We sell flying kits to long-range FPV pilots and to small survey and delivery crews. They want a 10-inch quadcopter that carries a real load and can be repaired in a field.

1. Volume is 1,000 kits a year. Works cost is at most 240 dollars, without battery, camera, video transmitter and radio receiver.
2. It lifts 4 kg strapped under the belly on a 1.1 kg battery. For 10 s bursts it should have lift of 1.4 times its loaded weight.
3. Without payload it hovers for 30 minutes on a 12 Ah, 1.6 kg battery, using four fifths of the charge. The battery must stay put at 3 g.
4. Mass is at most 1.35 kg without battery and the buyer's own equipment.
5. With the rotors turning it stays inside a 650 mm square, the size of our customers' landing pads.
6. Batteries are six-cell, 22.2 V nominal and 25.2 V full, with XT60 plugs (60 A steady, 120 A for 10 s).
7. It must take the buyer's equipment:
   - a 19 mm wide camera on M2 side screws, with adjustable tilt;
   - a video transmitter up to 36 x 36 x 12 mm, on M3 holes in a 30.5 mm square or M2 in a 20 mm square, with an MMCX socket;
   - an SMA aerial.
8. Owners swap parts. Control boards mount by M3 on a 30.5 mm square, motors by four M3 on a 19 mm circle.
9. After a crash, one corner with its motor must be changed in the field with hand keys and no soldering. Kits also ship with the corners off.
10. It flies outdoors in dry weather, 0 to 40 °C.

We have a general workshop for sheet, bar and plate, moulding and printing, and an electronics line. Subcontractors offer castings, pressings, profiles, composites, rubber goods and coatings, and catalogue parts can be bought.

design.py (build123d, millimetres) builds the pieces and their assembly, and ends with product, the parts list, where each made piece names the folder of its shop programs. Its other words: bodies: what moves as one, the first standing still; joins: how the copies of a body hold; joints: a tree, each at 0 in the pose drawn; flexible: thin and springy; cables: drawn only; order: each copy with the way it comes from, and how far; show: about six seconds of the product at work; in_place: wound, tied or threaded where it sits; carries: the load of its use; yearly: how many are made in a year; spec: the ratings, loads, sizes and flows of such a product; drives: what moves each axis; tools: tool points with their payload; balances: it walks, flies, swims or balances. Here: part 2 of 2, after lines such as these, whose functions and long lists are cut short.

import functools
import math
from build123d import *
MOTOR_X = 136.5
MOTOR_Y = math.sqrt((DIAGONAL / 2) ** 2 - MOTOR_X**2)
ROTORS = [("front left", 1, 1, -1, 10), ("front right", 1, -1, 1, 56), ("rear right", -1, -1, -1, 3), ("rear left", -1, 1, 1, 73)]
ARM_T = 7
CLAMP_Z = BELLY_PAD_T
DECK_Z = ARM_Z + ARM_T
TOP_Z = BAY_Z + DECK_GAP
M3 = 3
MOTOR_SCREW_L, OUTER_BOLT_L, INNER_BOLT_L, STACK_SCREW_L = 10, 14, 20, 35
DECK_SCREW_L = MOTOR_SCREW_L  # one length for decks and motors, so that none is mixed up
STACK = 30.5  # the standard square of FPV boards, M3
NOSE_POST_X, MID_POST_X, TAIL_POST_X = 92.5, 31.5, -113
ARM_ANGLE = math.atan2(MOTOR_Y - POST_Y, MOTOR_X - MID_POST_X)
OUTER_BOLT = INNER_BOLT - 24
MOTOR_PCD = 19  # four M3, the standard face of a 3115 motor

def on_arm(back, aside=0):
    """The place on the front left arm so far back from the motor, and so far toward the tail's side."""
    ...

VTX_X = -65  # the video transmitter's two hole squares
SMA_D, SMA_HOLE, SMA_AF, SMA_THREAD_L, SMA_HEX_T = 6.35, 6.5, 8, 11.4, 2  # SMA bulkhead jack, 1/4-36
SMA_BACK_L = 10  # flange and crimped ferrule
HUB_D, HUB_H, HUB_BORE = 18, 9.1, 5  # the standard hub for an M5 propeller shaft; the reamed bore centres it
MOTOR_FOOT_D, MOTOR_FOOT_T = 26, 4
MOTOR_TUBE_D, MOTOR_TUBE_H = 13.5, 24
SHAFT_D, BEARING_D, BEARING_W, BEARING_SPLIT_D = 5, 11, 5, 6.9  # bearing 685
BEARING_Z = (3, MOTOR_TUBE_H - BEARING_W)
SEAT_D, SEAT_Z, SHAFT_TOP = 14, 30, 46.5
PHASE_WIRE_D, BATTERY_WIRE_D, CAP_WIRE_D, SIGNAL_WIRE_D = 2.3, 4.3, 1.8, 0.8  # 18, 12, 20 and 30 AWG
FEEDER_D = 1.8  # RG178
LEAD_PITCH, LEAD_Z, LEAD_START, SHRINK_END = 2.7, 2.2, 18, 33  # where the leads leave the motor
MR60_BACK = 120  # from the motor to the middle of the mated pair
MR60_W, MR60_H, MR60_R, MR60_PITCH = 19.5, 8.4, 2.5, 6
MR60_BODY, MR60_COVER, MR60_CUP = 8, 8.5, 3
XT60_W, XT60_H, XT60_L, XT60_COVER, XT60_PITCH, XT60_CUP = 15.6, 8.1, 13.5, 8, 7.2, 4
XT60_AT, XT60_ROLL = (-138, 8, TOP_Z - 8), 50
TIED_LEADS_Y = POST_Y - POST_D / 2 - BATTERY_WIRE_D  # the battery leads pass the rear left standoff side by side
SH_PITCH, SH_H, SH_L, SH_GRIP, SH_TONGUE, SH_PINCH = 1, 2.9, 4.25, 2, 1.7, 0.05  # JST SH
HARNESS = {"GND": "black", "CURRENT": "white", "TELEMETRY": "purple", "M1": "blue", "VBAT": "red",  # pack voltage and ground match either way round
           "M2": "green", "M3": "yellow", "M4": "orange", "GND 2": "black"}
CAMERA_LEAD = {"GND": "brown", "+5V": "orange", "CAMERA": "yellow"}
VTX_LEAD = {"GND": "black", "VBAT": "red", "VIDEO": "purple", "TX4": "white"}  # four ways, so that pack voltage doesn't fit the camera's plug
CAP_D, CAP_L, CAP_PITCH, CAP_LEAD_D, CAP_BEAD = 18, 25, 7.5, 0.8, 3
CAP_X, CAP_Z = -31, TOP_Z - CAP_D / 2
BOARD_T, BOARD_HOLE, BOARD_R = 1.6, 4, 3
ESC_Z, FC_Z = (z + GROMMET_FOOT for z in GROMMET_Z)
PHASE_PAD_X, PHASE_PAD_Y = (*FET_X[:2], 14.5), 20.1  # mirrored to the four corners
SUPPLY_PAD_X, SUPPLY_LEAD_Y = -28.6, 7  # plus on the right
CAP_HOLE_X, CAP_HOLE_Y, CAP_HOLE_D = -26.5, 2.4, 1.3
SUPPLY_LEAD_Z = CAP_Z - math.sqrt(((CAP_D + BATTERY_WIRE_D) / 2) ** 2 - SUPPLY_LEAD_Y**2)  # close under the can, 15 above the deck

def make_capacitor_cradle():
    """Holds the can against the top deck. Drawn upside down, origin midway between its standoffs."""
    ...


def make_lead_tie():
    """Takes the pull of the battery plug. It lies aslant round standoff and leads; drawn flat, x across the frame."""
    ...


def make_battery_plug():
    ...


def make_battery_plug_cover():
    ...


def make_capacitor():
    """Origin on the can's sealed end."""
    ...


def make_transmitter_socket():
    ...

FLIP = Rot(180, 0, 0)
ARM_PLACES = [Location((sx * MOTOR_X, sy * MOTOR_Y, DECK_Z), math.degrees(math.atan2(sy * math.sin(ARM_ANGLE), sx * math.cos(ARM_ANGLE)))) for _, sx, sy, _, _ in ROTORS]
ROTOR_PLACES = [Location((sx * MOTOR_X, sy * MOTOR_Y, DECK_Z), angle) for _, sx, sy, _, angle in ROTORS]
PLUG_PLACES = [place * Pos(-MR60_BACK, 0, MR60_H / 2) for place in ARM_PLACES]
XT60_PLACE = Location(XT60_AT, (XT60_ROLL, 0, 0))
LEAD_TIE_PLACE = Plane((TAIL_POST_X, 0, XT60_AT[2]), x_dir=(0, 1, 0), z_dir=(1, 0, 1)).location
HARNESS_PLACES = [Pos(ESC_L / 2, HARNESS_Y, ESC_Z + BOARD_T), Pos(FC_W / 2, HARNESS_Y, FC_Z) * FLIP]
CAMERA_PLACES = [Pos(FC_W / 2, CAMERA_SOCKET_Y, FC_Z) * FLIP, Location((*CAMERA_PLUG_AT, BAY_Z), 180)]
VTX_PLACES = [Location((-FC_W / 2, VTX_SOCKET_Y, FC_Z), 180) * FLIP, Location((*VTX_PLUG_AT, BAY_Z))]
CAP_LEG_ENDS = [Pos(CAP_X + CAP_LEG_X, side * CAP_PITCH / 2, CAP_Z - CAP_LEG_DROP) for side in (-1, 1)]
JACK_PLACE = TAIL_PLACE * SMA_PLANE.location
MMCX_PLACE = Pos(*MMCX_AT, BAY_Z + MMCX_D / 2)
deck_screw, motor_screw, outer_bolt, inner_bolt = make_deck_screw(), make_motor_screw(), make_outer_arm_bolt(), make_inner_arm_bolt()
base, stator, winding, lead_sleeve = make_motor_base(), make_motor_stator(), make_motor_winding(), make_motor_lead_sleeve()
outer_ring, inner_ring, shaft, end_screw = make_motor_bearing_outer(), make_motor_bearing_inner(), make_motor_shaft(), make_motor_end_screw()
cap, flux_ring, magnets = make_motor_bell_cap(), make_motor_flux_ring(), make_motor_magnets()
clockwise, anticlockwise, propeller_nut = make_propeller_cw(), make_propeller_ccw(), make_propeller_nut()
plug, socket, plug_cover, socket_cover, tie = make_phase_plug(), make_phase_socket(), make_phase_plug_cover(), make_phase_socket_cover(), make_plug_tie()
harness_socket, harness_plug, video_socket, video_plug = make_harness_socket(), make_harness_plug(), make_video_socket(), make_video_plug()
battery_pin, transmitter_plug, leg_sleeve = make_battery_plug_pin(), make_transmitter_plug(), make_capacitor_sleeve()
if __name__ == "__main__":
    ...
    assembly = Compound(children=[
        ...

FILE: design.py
        Pos(-MID_POST_X, 0, TOP_Z) * FLIP * make_capacitor_cradle(),  # Capacitor cradle-1
        Pos(CAP_X, 0, CAP_Z) * make_capacitor(),  # Capacitor-1
        *[place * leg_sleeve for place in CAP_LEG_ENDS],  # Capacitor sleeve
        *[place * harness_socket for place in HARNESS_PLACES],  # Harness socket
        *[place * harness_plug for place in HARNESS_PLACES],  # Harness plug
        CAMERA_PLACES[0] * video_socket,  # Video socket-1
        *[place * video_plug for place in CAMERA_PLACES],  # Video plug
        VTX_PLACES[0] * make_transmitter_socket(),  # Transmitter socket-1
        *[place * transmitter_plug for place in VTX_PLACES],  # Transmitter plug
        XT60_PLACE * make_battery_plug(),  # Battery plug-1
        XT60_PLACE * make_battery_plug_cover(),  # Battery plug cover-1
        *[XT60_PLACE * Pos(0, side * XT60_PITCH / 2, 0) * battery_pin for side in (-1, 1)],  # Battery plug pin
        *[place * plug for place in PLUG_PLACES],  # Phase plug
        *[place * plug_cover for place in PLUG_PLACES],  # Phase plug cover
        *[place * socket for place in PLUG_PLACES],  # Phase socket
        *[place * Rot(0, 0, 180) * socket_cover for place in PLUG_PLACES],  # Phase socket cover
        *[place * Pos(-MR60_BACK, 0, 0) * tie for place in ARM_PLACES],  # Plug tie
        LEAD_TIE_PLACE * make_lead_tie(),  # Lead tie-1
        *[place * base for place in ARM_PLACES],  # Motor base
        *[place * stator for place in ARM_PLACES],  # Motor stator
        *[place * winding for place in ARM_PLACES],  # Motor winding
        *[place * lead_sleeve for place in ARM_PLACES],  # Motor lead sleeve
        *[place * Pos(0, 0, z) * outer_ring for z in BEARING_Z for place in ARM_PLACES],  # Motor bearing outer
        *[place * Pos(0, 0, z) * inner_ring for z in BEARING_Z for place in ROTOR_PLACES],  # Motor bearing inner
        *[place * shaft for place in ROTOR_PLACES],  # Motor shaft
        *[place * Pos(0, 0, BEARING_Z[0]) * FLIP * end_screw for place in ROTOR_PLACES],  # Motor end screw
        *[place * cap for place in ROTOR_PLACES],  # Motor bell cap
        *[place * flux_ring for place in ROTOR_PLACES],  # Motor flux ring
        *[place * magnets for place in ROTOR_PLACES],  # Motor magnets
        *[place * Rot(0, 0, 45 + 90 * k) * Pos(MOTOR_PCD / 2, 0, -ARM_T) * FLIP * motor_screw for place in ARM_PLACES for k in range(4)],  # Motor screw
        *[place * Pos(0, 0, SEAT_Z) * clockwise for place in ROTOR_PLACES[0::2]],  # Propeller CW
        *[place * Pos(0, 0, SEAT_Z) * anticlockwise for place in ROTOR_PLACES[1::2]],  # Propeller CCW
        *[place * Pos(0, 0, SEAT_Z + HUB_H) * propeller_nut for place in ROTOR_PLACES],  # Propeller nut
    ])


def copies(piece, numbers=range(1, 5)):
    return [f"{piece}-{n}" for n in numbers]


def point(place, x, y, z):
    return list((place * Pos(x, y, z)).position)


def heading(place, x, y, z):
    return [a - b for a, b in zip(point(place, x, y, z), place.position)]


def cable(d, colour, *stations):
    return {"d": d, "finish": f"{colour} plastic", "through": [["frame", list(at), list(way)] for at, way in stations]}


def motor_leads(place):
    """From the winding's ends, through the sleeve and along the arm, to the plug's solder cups."""
    inward = heading(place, -1, 0, 0)
    return [cable(PHASE_WIRE_D, "black", *[(point(place, -back, k * pitch, z), inward) for back, pitch, z in (
        (LEAD_START, LEAD_PITCH, LEAD_Z), (SHRINK_END + 2, LEAD_PITCH, LEAD_Z), (70, LEAD_PITCH, LEAD_Z - 0.6),
        (MR60_BACK - MR60_BODY - MR60_COVER - 1, MR60_PITCH, MR60_H / 2), (MR60_BACK - MR60_BODY - MR60_CUP, MR60_PITCH, MR60_H / 2))]) for k in (-1, 0, 1)]


def controller_leads(sx, sy):
    """From the speed controller's side pads, in a loop beside the arm bolt, to the socket's solder cups."""
    leads, pad_z, plug_z = [], ESC_Z + BOARD_T + PHASE_WIRE_D / 2, DECK_Z + MR60_H / 2
    along = (math.cos(ARM_ANGLE), math.sin(ARM_ANGLE), 0)
    for k, x in zip((1, 0, -1), PHASE_PAD_X):
        stations = [((x, PHASE_PAD_Y, pad_z), (0, 1, 0)),
                    ((x + 10 + 2.5 * k, 30 + 2.6 * k, pad_z), (1, 0.1, 0)),
                    ((*on_arm(OUTER_BOLT + 1, 7.5 + 2.6 * k), pad_z - 2.5), (1, 0.8, -0.15)),
                    ((*on_arm(MR60_BACK + MR60_BODY + MR60_COVER + 1, k * MR60_PITCH), plug_z), along),
                    ((*on_arm(MR60_BACK + MR60_BODY + MR60_CUP, k * MR60_PITCH), plug_z), along)]
        leads.append(cable(PHASE_WIRE_D, "black", *[((sx * a[0], sy * a[1], a[2]), (sx * w[0], sy * w[1], w[2])) for a, w in stations]))
    return leads


def battery_lead(side, colour):
    """Up from the tongue, over the video transmitter's room, and past the rear left standoff."""
    aft, y = (-1, 0, 0), side * SUPPLY_LEAD_Y
    return cable(BATTERY_WIRE_D, colour, ((SUPPLY_PAD_X, y, ESC_Z + BOARD_T + BATTERY_WIRE_D / 2), (-1, 0, 0.2)),
                 *[((x, y, SUPPLY_LEAD_Z), aft) for x in (CAP_X - CAP_L + 8, CAP_X - CAP_L)],
                 ((VTX_X - 10, y + 1 - side, SUPPLY_LEAD_Z + 3), (-1, 0.15, 0.2)),
                 ((TAIL_POST_X, TIED_LEADS_Y + side * BATTERY_WIRE_D / 2, XT60_AT[2]), aft),
                 (point(XT60_PLACE, XT60_COVER + 1, side * XT60_PITCH / 2, 0), aft), (point(XT60_PLACE, XT60_CUP, side * XT60_PITCH / 2, 0), aft))


def capacitor_wire(leg, colour):
    """From a leg down into its hole in the battery pad; it gives as the stack moves on its grommets."""
    hole = (CAP_HOLE_X, math.copysign(CAP_HOLE_Y, leg.position.Y), ESC_Z + BOARD_T)
    return cable(CAP_WIRE_D, colour, (leg.position, BELOW), (point(leg, 0, 0, -3), BELOW), (hole, BELOW))


def wire_ends(places, lead, net):
    """Where that net's wire leaves the plug at each end."""
    aside = Vector(0, (list(lead).index(net) - (len(lead) - 1) / 2) * SH_PITCH, 0)
    return [Vector(*point(place, SH_GRIP, 0, SH_H / 2)) + aside for place in places]


def harness_wire(net):
    """A flat, untwisted loop. The upper socket hangs upside down, so pin 1 below is wired to pin 9 above."""
    start, end = wire_ends(HARNESS_PLACES, HARNESS, net)
    loop = (end.Z - start.Z) / 2
    return cable(SIGNAL_WIRE_D, HARNESS[net], (start, (1, 0, 0)), (start + (1, 0, 0), (1, 0, 0)), (start + (1 + loop, 0, loop), (0, 0, 1)),
                 (start + (1, 0, 2 * loop), (-1, 0, 0)), (end, (-1, 0, 0)))


def camera_wire(k, net):
    """The three wires are twisted between the two plugs."""
    start, end = wire_ends(CAMERA_PLACES, CAMERA_LEAD, net)
    first, last = wire_ends(CAMERA_PLACES, CAMERA_LEAD, "+5V")
    twist = [(first + (last - first) * (n / 10) + Vector(0, math.cos(a := math.radians(120 * (1 - k) + 90 * n)), math.sin(a)) * 0.7, last - first) for n in range(1, 10)]
    return cable(SIGNAL_WIRE_D, CAMERA_LEAD[net], (start, (1, 0, 0)), *twist, (end, (1, 0, 0)))


def vtx_wire(net):
    """Under the capacitor's cradle, down beside the red battery lead, and along the deck."""
    start, end = wire_ends(VTX_PLACES, VTX_LEAD, net)
    return cable(SIGNAL_WIRE_D, VTX_LEAD[net], (start, (-1, 0, 0)), ((-MID_POST_X, start.Y - 1.9, CAP_Z - 8), (-1, -0.1, -0.25)),
                 ((-42, start.Y - 3.5, CAP_Z - 13), (-1, 0, -0.8)), ((-60, start.Y - 1, end.Z + 1), (-1, 0.2, -0.15)), (end, (-1, 0, 0)))


def feeder():
    """From the jack's ferrule down to the plug, which lies on the deck behind the video transmitter's room."""
    start, end = Vector(*point(JACK_PLACE, 0, 0, -SMA_BACK_L)), MMCX_PLACE.position
    return cable(FEEDER_D, "black", (start, heading(JACK_PLACE, 0, 0, -1)), ((start + end) / 2 - (0, 0, 1), (1, 1.2, -0.2)), (end, (1, 0, 0)))


MOTOR = "brushless outrunner motor 3115, 900 KV, shaft 5, 25.2 V 60 A"
XT60 = "XT60 battery plug, male, with cover, 60 A"
MR60_PLUG, MR60_SOCKET = "MR60 three-pole plug with cover, 60 A", "MR60 three-pole socket with cover, 60 A"
PIGTAIL = "pigtail of RG178, SMA bulkhead jack to straight MMCX plug"
ARM_SHEET = {"material": "aluminium 7075-T6", "finish": "#3b3c40 anodised"}
DECK_SHEET = {"material": "aluminium 6061-T6", "finish": "#3b3c40 anodised"}
TOP_SHEET = {"material": "phenolic laminate", "finish": "#3b3c40 plastic"}
TPU = {"material": "TPU", "finish": "black plastic"}
TIE = {"bought": "cable tie 2.5 x 100, nylon, 80 N", "material": "pa66", "finish": "black plastic", "grams": 0.3, "flexible": True}
BLACK_STEEL = {"finish": "blackened steel"}
FIXED_PARTS = ["Motor base", "Motor stator", "Motor winding", "Motor lead sleeve", "Motor bearing outer"]
TURNING_PARTS = ["Motor shaft", "Motor bell cap", "Motor flux ring", "Motor magnets", "Motor end screw", "Motor bearing inner"]
PROPELLERS = ["Propeller CW-1", "Propeller CCW-1", "Propeller CW-2", "Propeller CCW-2"]
ABOVE, BELOW = [0, 0, 1], [0, 0, -1]


def thread(male, d, pitch, start, end, x=0, y=0):
    return {"male": male, "d": d, "pitch": pitch, "from": [x, y, start], "to": [x, y, end]}


def motor_parts(n, parts):
    return [f"{part}-{k}" for part in parts for k in ((n, n + 4) if "bearing" in part else (n,))]


def put(names, way, travel):
    return {"put": names, "from": way, "travel": travel}


def board_group(name, first_grommet, *soldered):
    return {"group": name.lower(), "steps": [{"put": [f"{name}-1"]}, *soldered, put(copies("Grommet", range(first_grommet, first_grommet + 4)), ABOVE, 10)]}


def arm_steps(n):
    outward = heading(ARM_PLACES[n - 1], 1, 0, 0)
    return [put(motor_parts(n, FIXED_PARTS + TURNING_PARTS), ABOVE, 20),
            put([f"Phase socket-{n}", f"Phase socket cover-{n}"], ABOVE, 20),
            put([f"Phase plug-{n}", f"Phase plug cover-{n}"], outward, 12)]


product = {
    "name": "10 inch long-range FPV quadcopter",
    "yearly": 1000,
    "pieces": {
        "Lower deck": {"folder": "lower_deck", **DECK_SHEET},
        "Clamp plate": {"folder": "clamp_plate", **DECK_SHEET},
        "Top deck": {"folder": "top_deck", **TOP_SHEET},
        "Arm": {"folder": "arm", **ARM_SHEET},
        "Camera plate": {"folder": "camera_plate", **TOP_SHEET},
        "Standoff": {"folder": "standoff", "material": "aluminium 6061-T6", "finish": "black anodised"},
        "Belly pad": {"folder": "belly_pad", "material": "rubber EPDM", "finish": "#2e2f32 rubber"},
        "Battery pad": {"folder": "battery_pad", "material": "rubber EPDM", "finish": "#2e2f32 rubber"},
        "Tail mount": {"folder": "tail_mount", **TPU},
        "Capacitor cradle": {"folder": "capacitor_cradle", **TPU},
        "Heat sink": {"folder": "heat_sink", "material": "aluminium 6063-T6", "finish": "black anodised"},
        "Gap pad": {"folder": "gap_pad", "material": "silicone", "finish": "grey rubber"},  # ceramic-filled, 6 W/mK
        "Propeller CW": {"folder": "propeller_cw", "material": "PA6-GF30", "finish": "#1f2025 plastic"},
        "Propeller CCW": {"folder": "propeller_ccw", "material": "PA6-GF30", "finish": "#1f2025 plastic"},
        "Speed controller": {"folder": "speed_controller", "material": "FR4", "finish": "black plastic"},
        "Flight controller": {"folder": "flight_controller", "material": "FR4", "finish": "black plastic"},
        "Motor base": {"bought": MOTOR, "material": "aluminium 7075", "finish": "black anodised", "grams": 8,
                       "threads": [thread(False, M3, 0.5, 0, MOTOR_FOOT_T, *list(p.position)[:2]) for p in PolarLocations(MOTOR_PCD / 2, 4, 45)]},
        "Motor stator": {"bought": MOTOR, "material": "electrical steel", "finish": "#2f6b4a paint", "grams": 32},
        "Motor winding": {"bought": MOTOR, "material": "copper", "finish": "copper", "grams": 24},
        "Motor lead sleeve": {"bought": MOTOR, "material": "polyolefin", "finish": "black rubber", "grams": 0.5},
        "Motor bearing outer": {"bought": MOTOR, "material": "bearing steel", "finish": "steel", "grams": 1.3},
        "Motor bearing inner": {"bought": MOTOR, "material": "bearing steel", "finish": "steel", "grams": 0.6},
        "Motor shaft": {"bought": MOTOR, "material": "hardened steel", "finish": "steel", "grams": 6.2, "threads": [thread(True, SHAFT_D, 0.8, SEAT_Z + 5, SHAFT_TOP)]},
        "Motor end screw": {"bought": MOTOR, "material": "steel", "finish": "blackened steel", "grams": 0.6},
        "Motor bell cap": {"bought": MOTOR, "material": "aluminium 7075", "finish": "black anodised", "grams": 5.5},
        "Motor flux ring": {"bought": MOTOR, "material": "steel", "finish": "black paint", "grams": 16},
        "Motor magnets": {"bought": MOTOR, "material": "neodymium", "finish": "nickel", "grams": 17},
        "Propeller nut": {"bought": "flanged nylon-insert lock nut M5, DIN 6926", "material": "steel", **BLACK_STEEL, "grams": 2.3, "threads": [thread(False, SHAFT_D, 0.8, 0, 7.1)]},
        "Deck screw": {"bought": f"ISO7380 M3x{DECK_SCREW_L}", **BLACK_STEEL},
        "Motor screw": {"bought": f"ISO7380 M3x{MOTOR_SCREW_L}", **BLACK_STEEL},
        "Outer arm bolt": {"bought": f"ISO7380 M3x{OUTER_BOLT_L}", **BLACK_STEEL},
        "Inner arm bolt": {"bought": f"ISO7380 M3x{INNER_BOLT_L}", **BLACK_STEEL},
        "Stack screw": {"bought": f"ISO7380 M3x{STACK_SCREW_L}", **BLACK_STEEL},
        "Stack nut": {"bought": "ISO4032 M3"},
        "Stack lock nut": {"bought": "ISO10511 M3"},
        "Press nut": {"bought": "CLINCH M3", "finish": "zinc steel"},
        "Grommet": {"bought": "anti-vibration grommet M3 x 6.6 for a 4 mm board hole", "material": "silicone", "finish": "black rubber", "grams": 0.15},
        "Stack spacer": {"bought": "round spacer M3 x 8, bore 3.2, outside 6, nylon", "material": "nylon", "finish": "black plastic", "grams": 0.2},
        "Plug tie": {**TIE, "bought": "releasable cable tie 2.5 x 100, nylon"},
        "Lead tie": TIE,
        "Phase plug": {"bought": MR60_PLUG, "material": "nylon and brass", "finish": "#f2b630 plastic", "grams": 4.5},
        "Phase plug cover": {"bought": MR60_PLUG, "material": "nylon", "finish": "#63666f plastic", "grams": 1},
        "Phase socket": {"bought": MR60_SOCKET, "material": "nylon and brass", "finish": "#f2b630 plastic", "grams": 5},
        "Phase socket cover": {"bought": MR60_SOCKET, "material": "nylon", "finish": "#63666f plastic", "grams": 1},
        "Battery plug": {"bought": XT60, "material": "nylon", "finish": "#f2b630 plastic", "grams": 1.2},
        "Battery plug pin": {"bought": XT60, "material": "brass", "finish": "gold", "grams": 1.2},
        "Battery plug cover": {"bought": XT60, "material": "nylon", "finish": "#63666f plastic", "grams": 0.7},
        "Capacitor": {"bought": "low-ESR electrolytic capacitor 1500 uF 50 V, 18 x 25", "material": "aluminium", "finish": "aluminium", "grams": 10},
        "Capacitor sleeve": {"bought": "heat-shrink tube 3:1, 3 x 8", "material": "polyolefin", "finish": "black rubber", "grams": 0.05, "flexible": True},
        "Harness socket": {"bought": "JST SH socket, 9 ways, SM09B-SRSS-TB", "material": "nylon", "finish": "white plastic", "grams": 0.2},
        "Harness plug": {"bought": "JST SH plug, 9 ways, SHR-09V-S", "material": "nylon", "finish": "white plastic", "grams": 0.1},
        "Video socket": {"bought": "JST SH socket, 3 ways, SM03B-SRSS-TB", "material": "nylon", "finish": "white plastic", "grams": 0.1},
        "Video plug": {"bought": "JST SH plug, 3 ways, SHR-03V-S", "material": "nylon", "finish": "white plastic", "grams": 0.05},
        "Transmitter socket": {"bought": "JST SH socket, 4 ways, SM04B-SRSS-TB", "material": "nylon", "finish": "white plastic", "grams": 0.1},
        "Transmitter plug": {"bought": "JST SH plug, 4 ways, SHR-04V-S", "material": "nylon", "finish": "white plastic", "grams": 0.06},
        "Aerial jack": {"bought": PIGTAIL, "material": "brass", "finish": "gold", "grams": 3.5, "threads": [thread(True, SMA_D, 0.706, 0, SMA_THREAD_L)]},
        "Feeder plug": {"bought": PIGTAIL, "material": "brass", "finish": "gold", "grams": 0.5},
        "Aerial nut": {"bought": "SMA panel nut 1/4-36", "material": "brass", "finish": "gold", "grams": 0.4, "threads": [thread(False, SMA_D, 0.706, 0, SMA_HEX_T)]},
    },
    "bodies": {"frame": ["Lower deck-1"],
               **{f"{name} rotor": [*motor_parts(n, TURNING_PARTS), PROPELLERS[n - 1], f"Propeller nut-{n}"] for n, (name, *_) in enumerate(ROTORS, 1)}},
    "joins": [
        ["Belly pad-1", "Clamp plate-1", "glue"],  # both pads are self-adhesive
        ["Battery pad-1", "Top deck-1", "glue"],
        *[[nut, "Lower deck-1", "press"] for nut in copies("Press nut")],
        *[["Tail mount-1", post, "press"] for post in copies("Standoff", (7, 8))],
        *[["Capacitor cradle-1", held, "press"] for held in (*copies("Standoff", (3, 4)), "Capacitor-1")],
        *[[tube, "Capacitor-1", "press"] for tube in copies("Capacitor sleeve", (1, 2))],  # shrunk on
        *[[pad, "Heat sink-1", "glue"] for pad in copies("Gap pad", (1, 2))],  # self-adhesive on that side
        ["Harness socket-1", "Speed controller-1", "solder"],
        ["Harness socket-2", "Flight controller-1", "solder"],
        *[[socket, "Flight controller-1", "solder"] for socket in ("Video socket-1", "Transmitter socket-1")],
        *[[f"{lead} plug-{n}", f"{lead} socket-{n}", "press"] for lead, n in (("Harness", 1), ("Harness", 2), ("Video", 1), ("Transmitter", 1))],
        *[[f"Phase plug-{n}", f"Phase socket-{n}", "press"] for n in range(1, 5)],
        *[[f"Plug tie-{n}", f"{piece}-{n}", "tie"] for n in range(1, 5) for piece in ("Arm", "Phase plug", "Phase socket")],
        ["Lead tie-1", "Standoff-7", "tie"],
    ],
    "joints": [{"name": name, "type": "hinge", "on": "frame", "moves": f"{name} rotor", "at": [sx * MOTOR_X, sy * MOTOR_Y, DECK_Z + MOTOR_TUBE_H / 2], "axis": [0, 0, 1]}
               for name, sx, sy, _, _ in ROTORS],
    # 900 rpm a volt is 0.0106 N m an ampere: 38 A steady, 60 A peak; 13,600 rpm under the propeller's load
    "drives": [{"joint": name, "by": [f"Motor stator-{n}", f"Motor magnets-{n}"], "rated": 0.4, "peak": 0.62, "speed": 13600 * 6} for n, (name, *_) in enumerate(ROTORS, 1)],
    "tools": [{"on": "Clamp plate-1", "at": [0, 0, CLAMP_Z], "payload_kg": 4}],
    "carries": [{"on": ["Battery pad-1"], "newtons": 48}],  # a pack of 12,000 mAh, 1.6 kg, at 3 g
    "balances": True,
    # Rails. VBAT: the buyer's 6S pack on the XT60, 22.2 V (25.2 V full), by two 12 AWG leads to J1 of the speed controller.
    #   +10V, 0.3 A (gate drivers): converter on the speed controller. +3V3, 0.1 A (its four controllers): from +10V.
    #   +5V, 1 A (camera, receiver, positioning): converter on the flight controller, from VBAT through the harness. +3V3, 0.25 A (processor and sensors): from +5V.
    # Motors. Each has its own three-phase bridge on the speed controller (J11 front left to J14 rear left), 38 A steady and 60 A peak, and three 18 AWG leads through an MR60 pair.
    # Sensors. Gyro, barometer and voltage divider sit on the flight controller; the shunts' signal and the four motor commands run in the nine-wire harness.
    # Video. The buyer's camera takes +5V by the three-wire lead, and the transmitter VBAT by the four-wire lead; its signal leaves by the feeder and the SMA jack.
    # There is no brake, encoder, fan, fuse or stop button: the bridges brake, rotor position comes from the idle phase, and the XT60 is the disconnect.
    # Pack current. The XT60 and its leads bear 60 A steady and 120 A for 10 s, and the flight controller holds the sum of the four throttles to that by the shunts' signal;
    #   so the drives' ratings hold for each motor, not for all four at once. With a 1.6 kg pack it hovers on 17 A.
    #   The 4 kg payload is the limit, flown with a 1.1 kg pack: 57 A at 22.2 V, 60 A at 21 V, where it must land, and 1.6 times its weight in a burst.
    "cables": [
        battery_lead(-1, "red"), battery_lead(1, "black"),
        *[capacitor_wire(leg, colour) for leg, colour in zip(CAP_LEG_ENDS, ("red", "black"))],
        *[lead for _, sx, sy, _, _ in ROTORS for lead in controller_leads(sx, sy)],
        *[lead for place in ARM_PLACES for lead in motor_leads(place)],
        *[harness_wire(net) for net in HARNESS],
        *[vtx_wire(net) for net in VTX_LEAD],
        *[camera_wire(k, net) for k, net in enumerate(CAMERA_LEAD)],
        feeder(),
    ],
    # The kit is shipped with its arms off, and the buyer slides each between the plates; built up whole here
    "order": [
        # The inner bolts stand in the clamp plate as pilots for the arms and the deck; each standoff is spun onto a screw that stands ready.
        {"group": "deck", "steps": [{"put": ["Lower deck-1"]}, put(copies("Press nut"), ABOVE, 5), put(copies("Stack screw"), BELOW, 40), put(copies("Stack nut"), ABOVE, 35),
                                    *[step for n in range(5, 9) for step in (put([f"Deck screw-{n + 4}"], BELOW, 12), put([f"Standoff-{n}"], ABOVE, 10))]]},
        {"put": ["Clamp plate-1"]},
        put(copies("Inner arm bolt"), BELOW, 25),
        *[put([arm], ABOVE, 25) for arm in copies("Arm")],
        put(["@deck"], ABOVE, 15),
        put(copies("Standoff"), ABOVE, 12),
        put(copies("Outer arm bolt"), BELOW, 20),
        {"group": "tail", "steps": [{"put": ["Tail mount-1"]}, put(["Aerial jack-1"], heading(JACK_PLACE, 0, 0, -1), 25), put(["Aerial nut-1"], heading(JACK_PLACE, 0, 0, 1), 12)]},
        put(["@tail"], ABOVE, 40),
        board_group("Speed controller", 1, put(["Harness socket-1"], ABOVE, 10)),
        put(["@speed controller"], ABOVE, 35),
        put(["Battery plug-1", "Battery plug cover-1", *copies("Battery plug pin", (1, 2))], [-1, 0, 0], 20),
        {"put": ["Lead tie-1"], "in_place": "tied"},
        {"group": "sink", "steps": [{"put": ["Heat sink-1"]}, put(copies("Gap pad", (1, 2)), BELOW, 5)]},
        put(["@sink"], ABOVE, 30),
        put(copies("Stack spacer"), ABOVE, 25),
        board_group("Flight controller", 5, put(["Harness socket-2", "Video socket-1", "Transmitter socket-1"], BELOW, 10)),
        put(["@flight controller"], ABOVE, 20),
        put(copies("Stack lock nut"), ABOVE, 15),
        put(["Harness plug-1", "Harness plug-2", "Video plug-1"], [1, 0, 0], 5),
        put(["Transmitter plug-1"], [-1, 0, 0], 5),
        put(["Video plug-2", "Transmitter plug-2", "Feeder plug-1"], ABOVE, 40),
        put(["Capacitor cradle-1"], ABOVE, 25),
        {"group": "capacitor", "steps": [{"put": ["Capacitor-1"]}, put(copies("Capacitor sleeve", (1, 2)), BELOW, 8)]},
        put(["@capacitor"], ABOVE, 20),
        put(copies("Camera plate", (1, 2)), ABOVE, 10),
        put(["Top deck-1"], ABOVE, 10),
        put(copies("Deck screw", range(1, 9)), ABOVE, 12),
        put(["Battery pad-1"], ABOVE, 10),
        put(["Belly pad-1"], BELOW, 10),
        *[step for n in range(1, 5) for step in arm_steps(n)],
        put(copies("Motor screw", range(1, 17)), BELOW, 15),
        {"put": copies("Plug tie"), "in_place": "tied"},
        put(PROPELLERS, ABOVE, 25),
        put(copies("Propeller nut"), ABOVE, 12),
    ],
    "show": [{"move": {name: way * (clockwise if way < 0 else anticlockwise) for name, _, _, way, _ in ROTORS}, "seconds": 2, "steady": True}
             for clockwise, anticlockwise in ((360, 360), (1440, 1440), (2880, 2160))],
    "spec": {"grams": 1100, "volts": 22.2, "mates": [["Lower deck-1", f"holes {STACK}"], ["Arm-1", f"PCD {MOTOR_PCD}"]],
             "loads": [{"on": "Motor base-1", "newtons": 39, "way": ABOVE}]},  # one rotor's thrust at 60 A
}
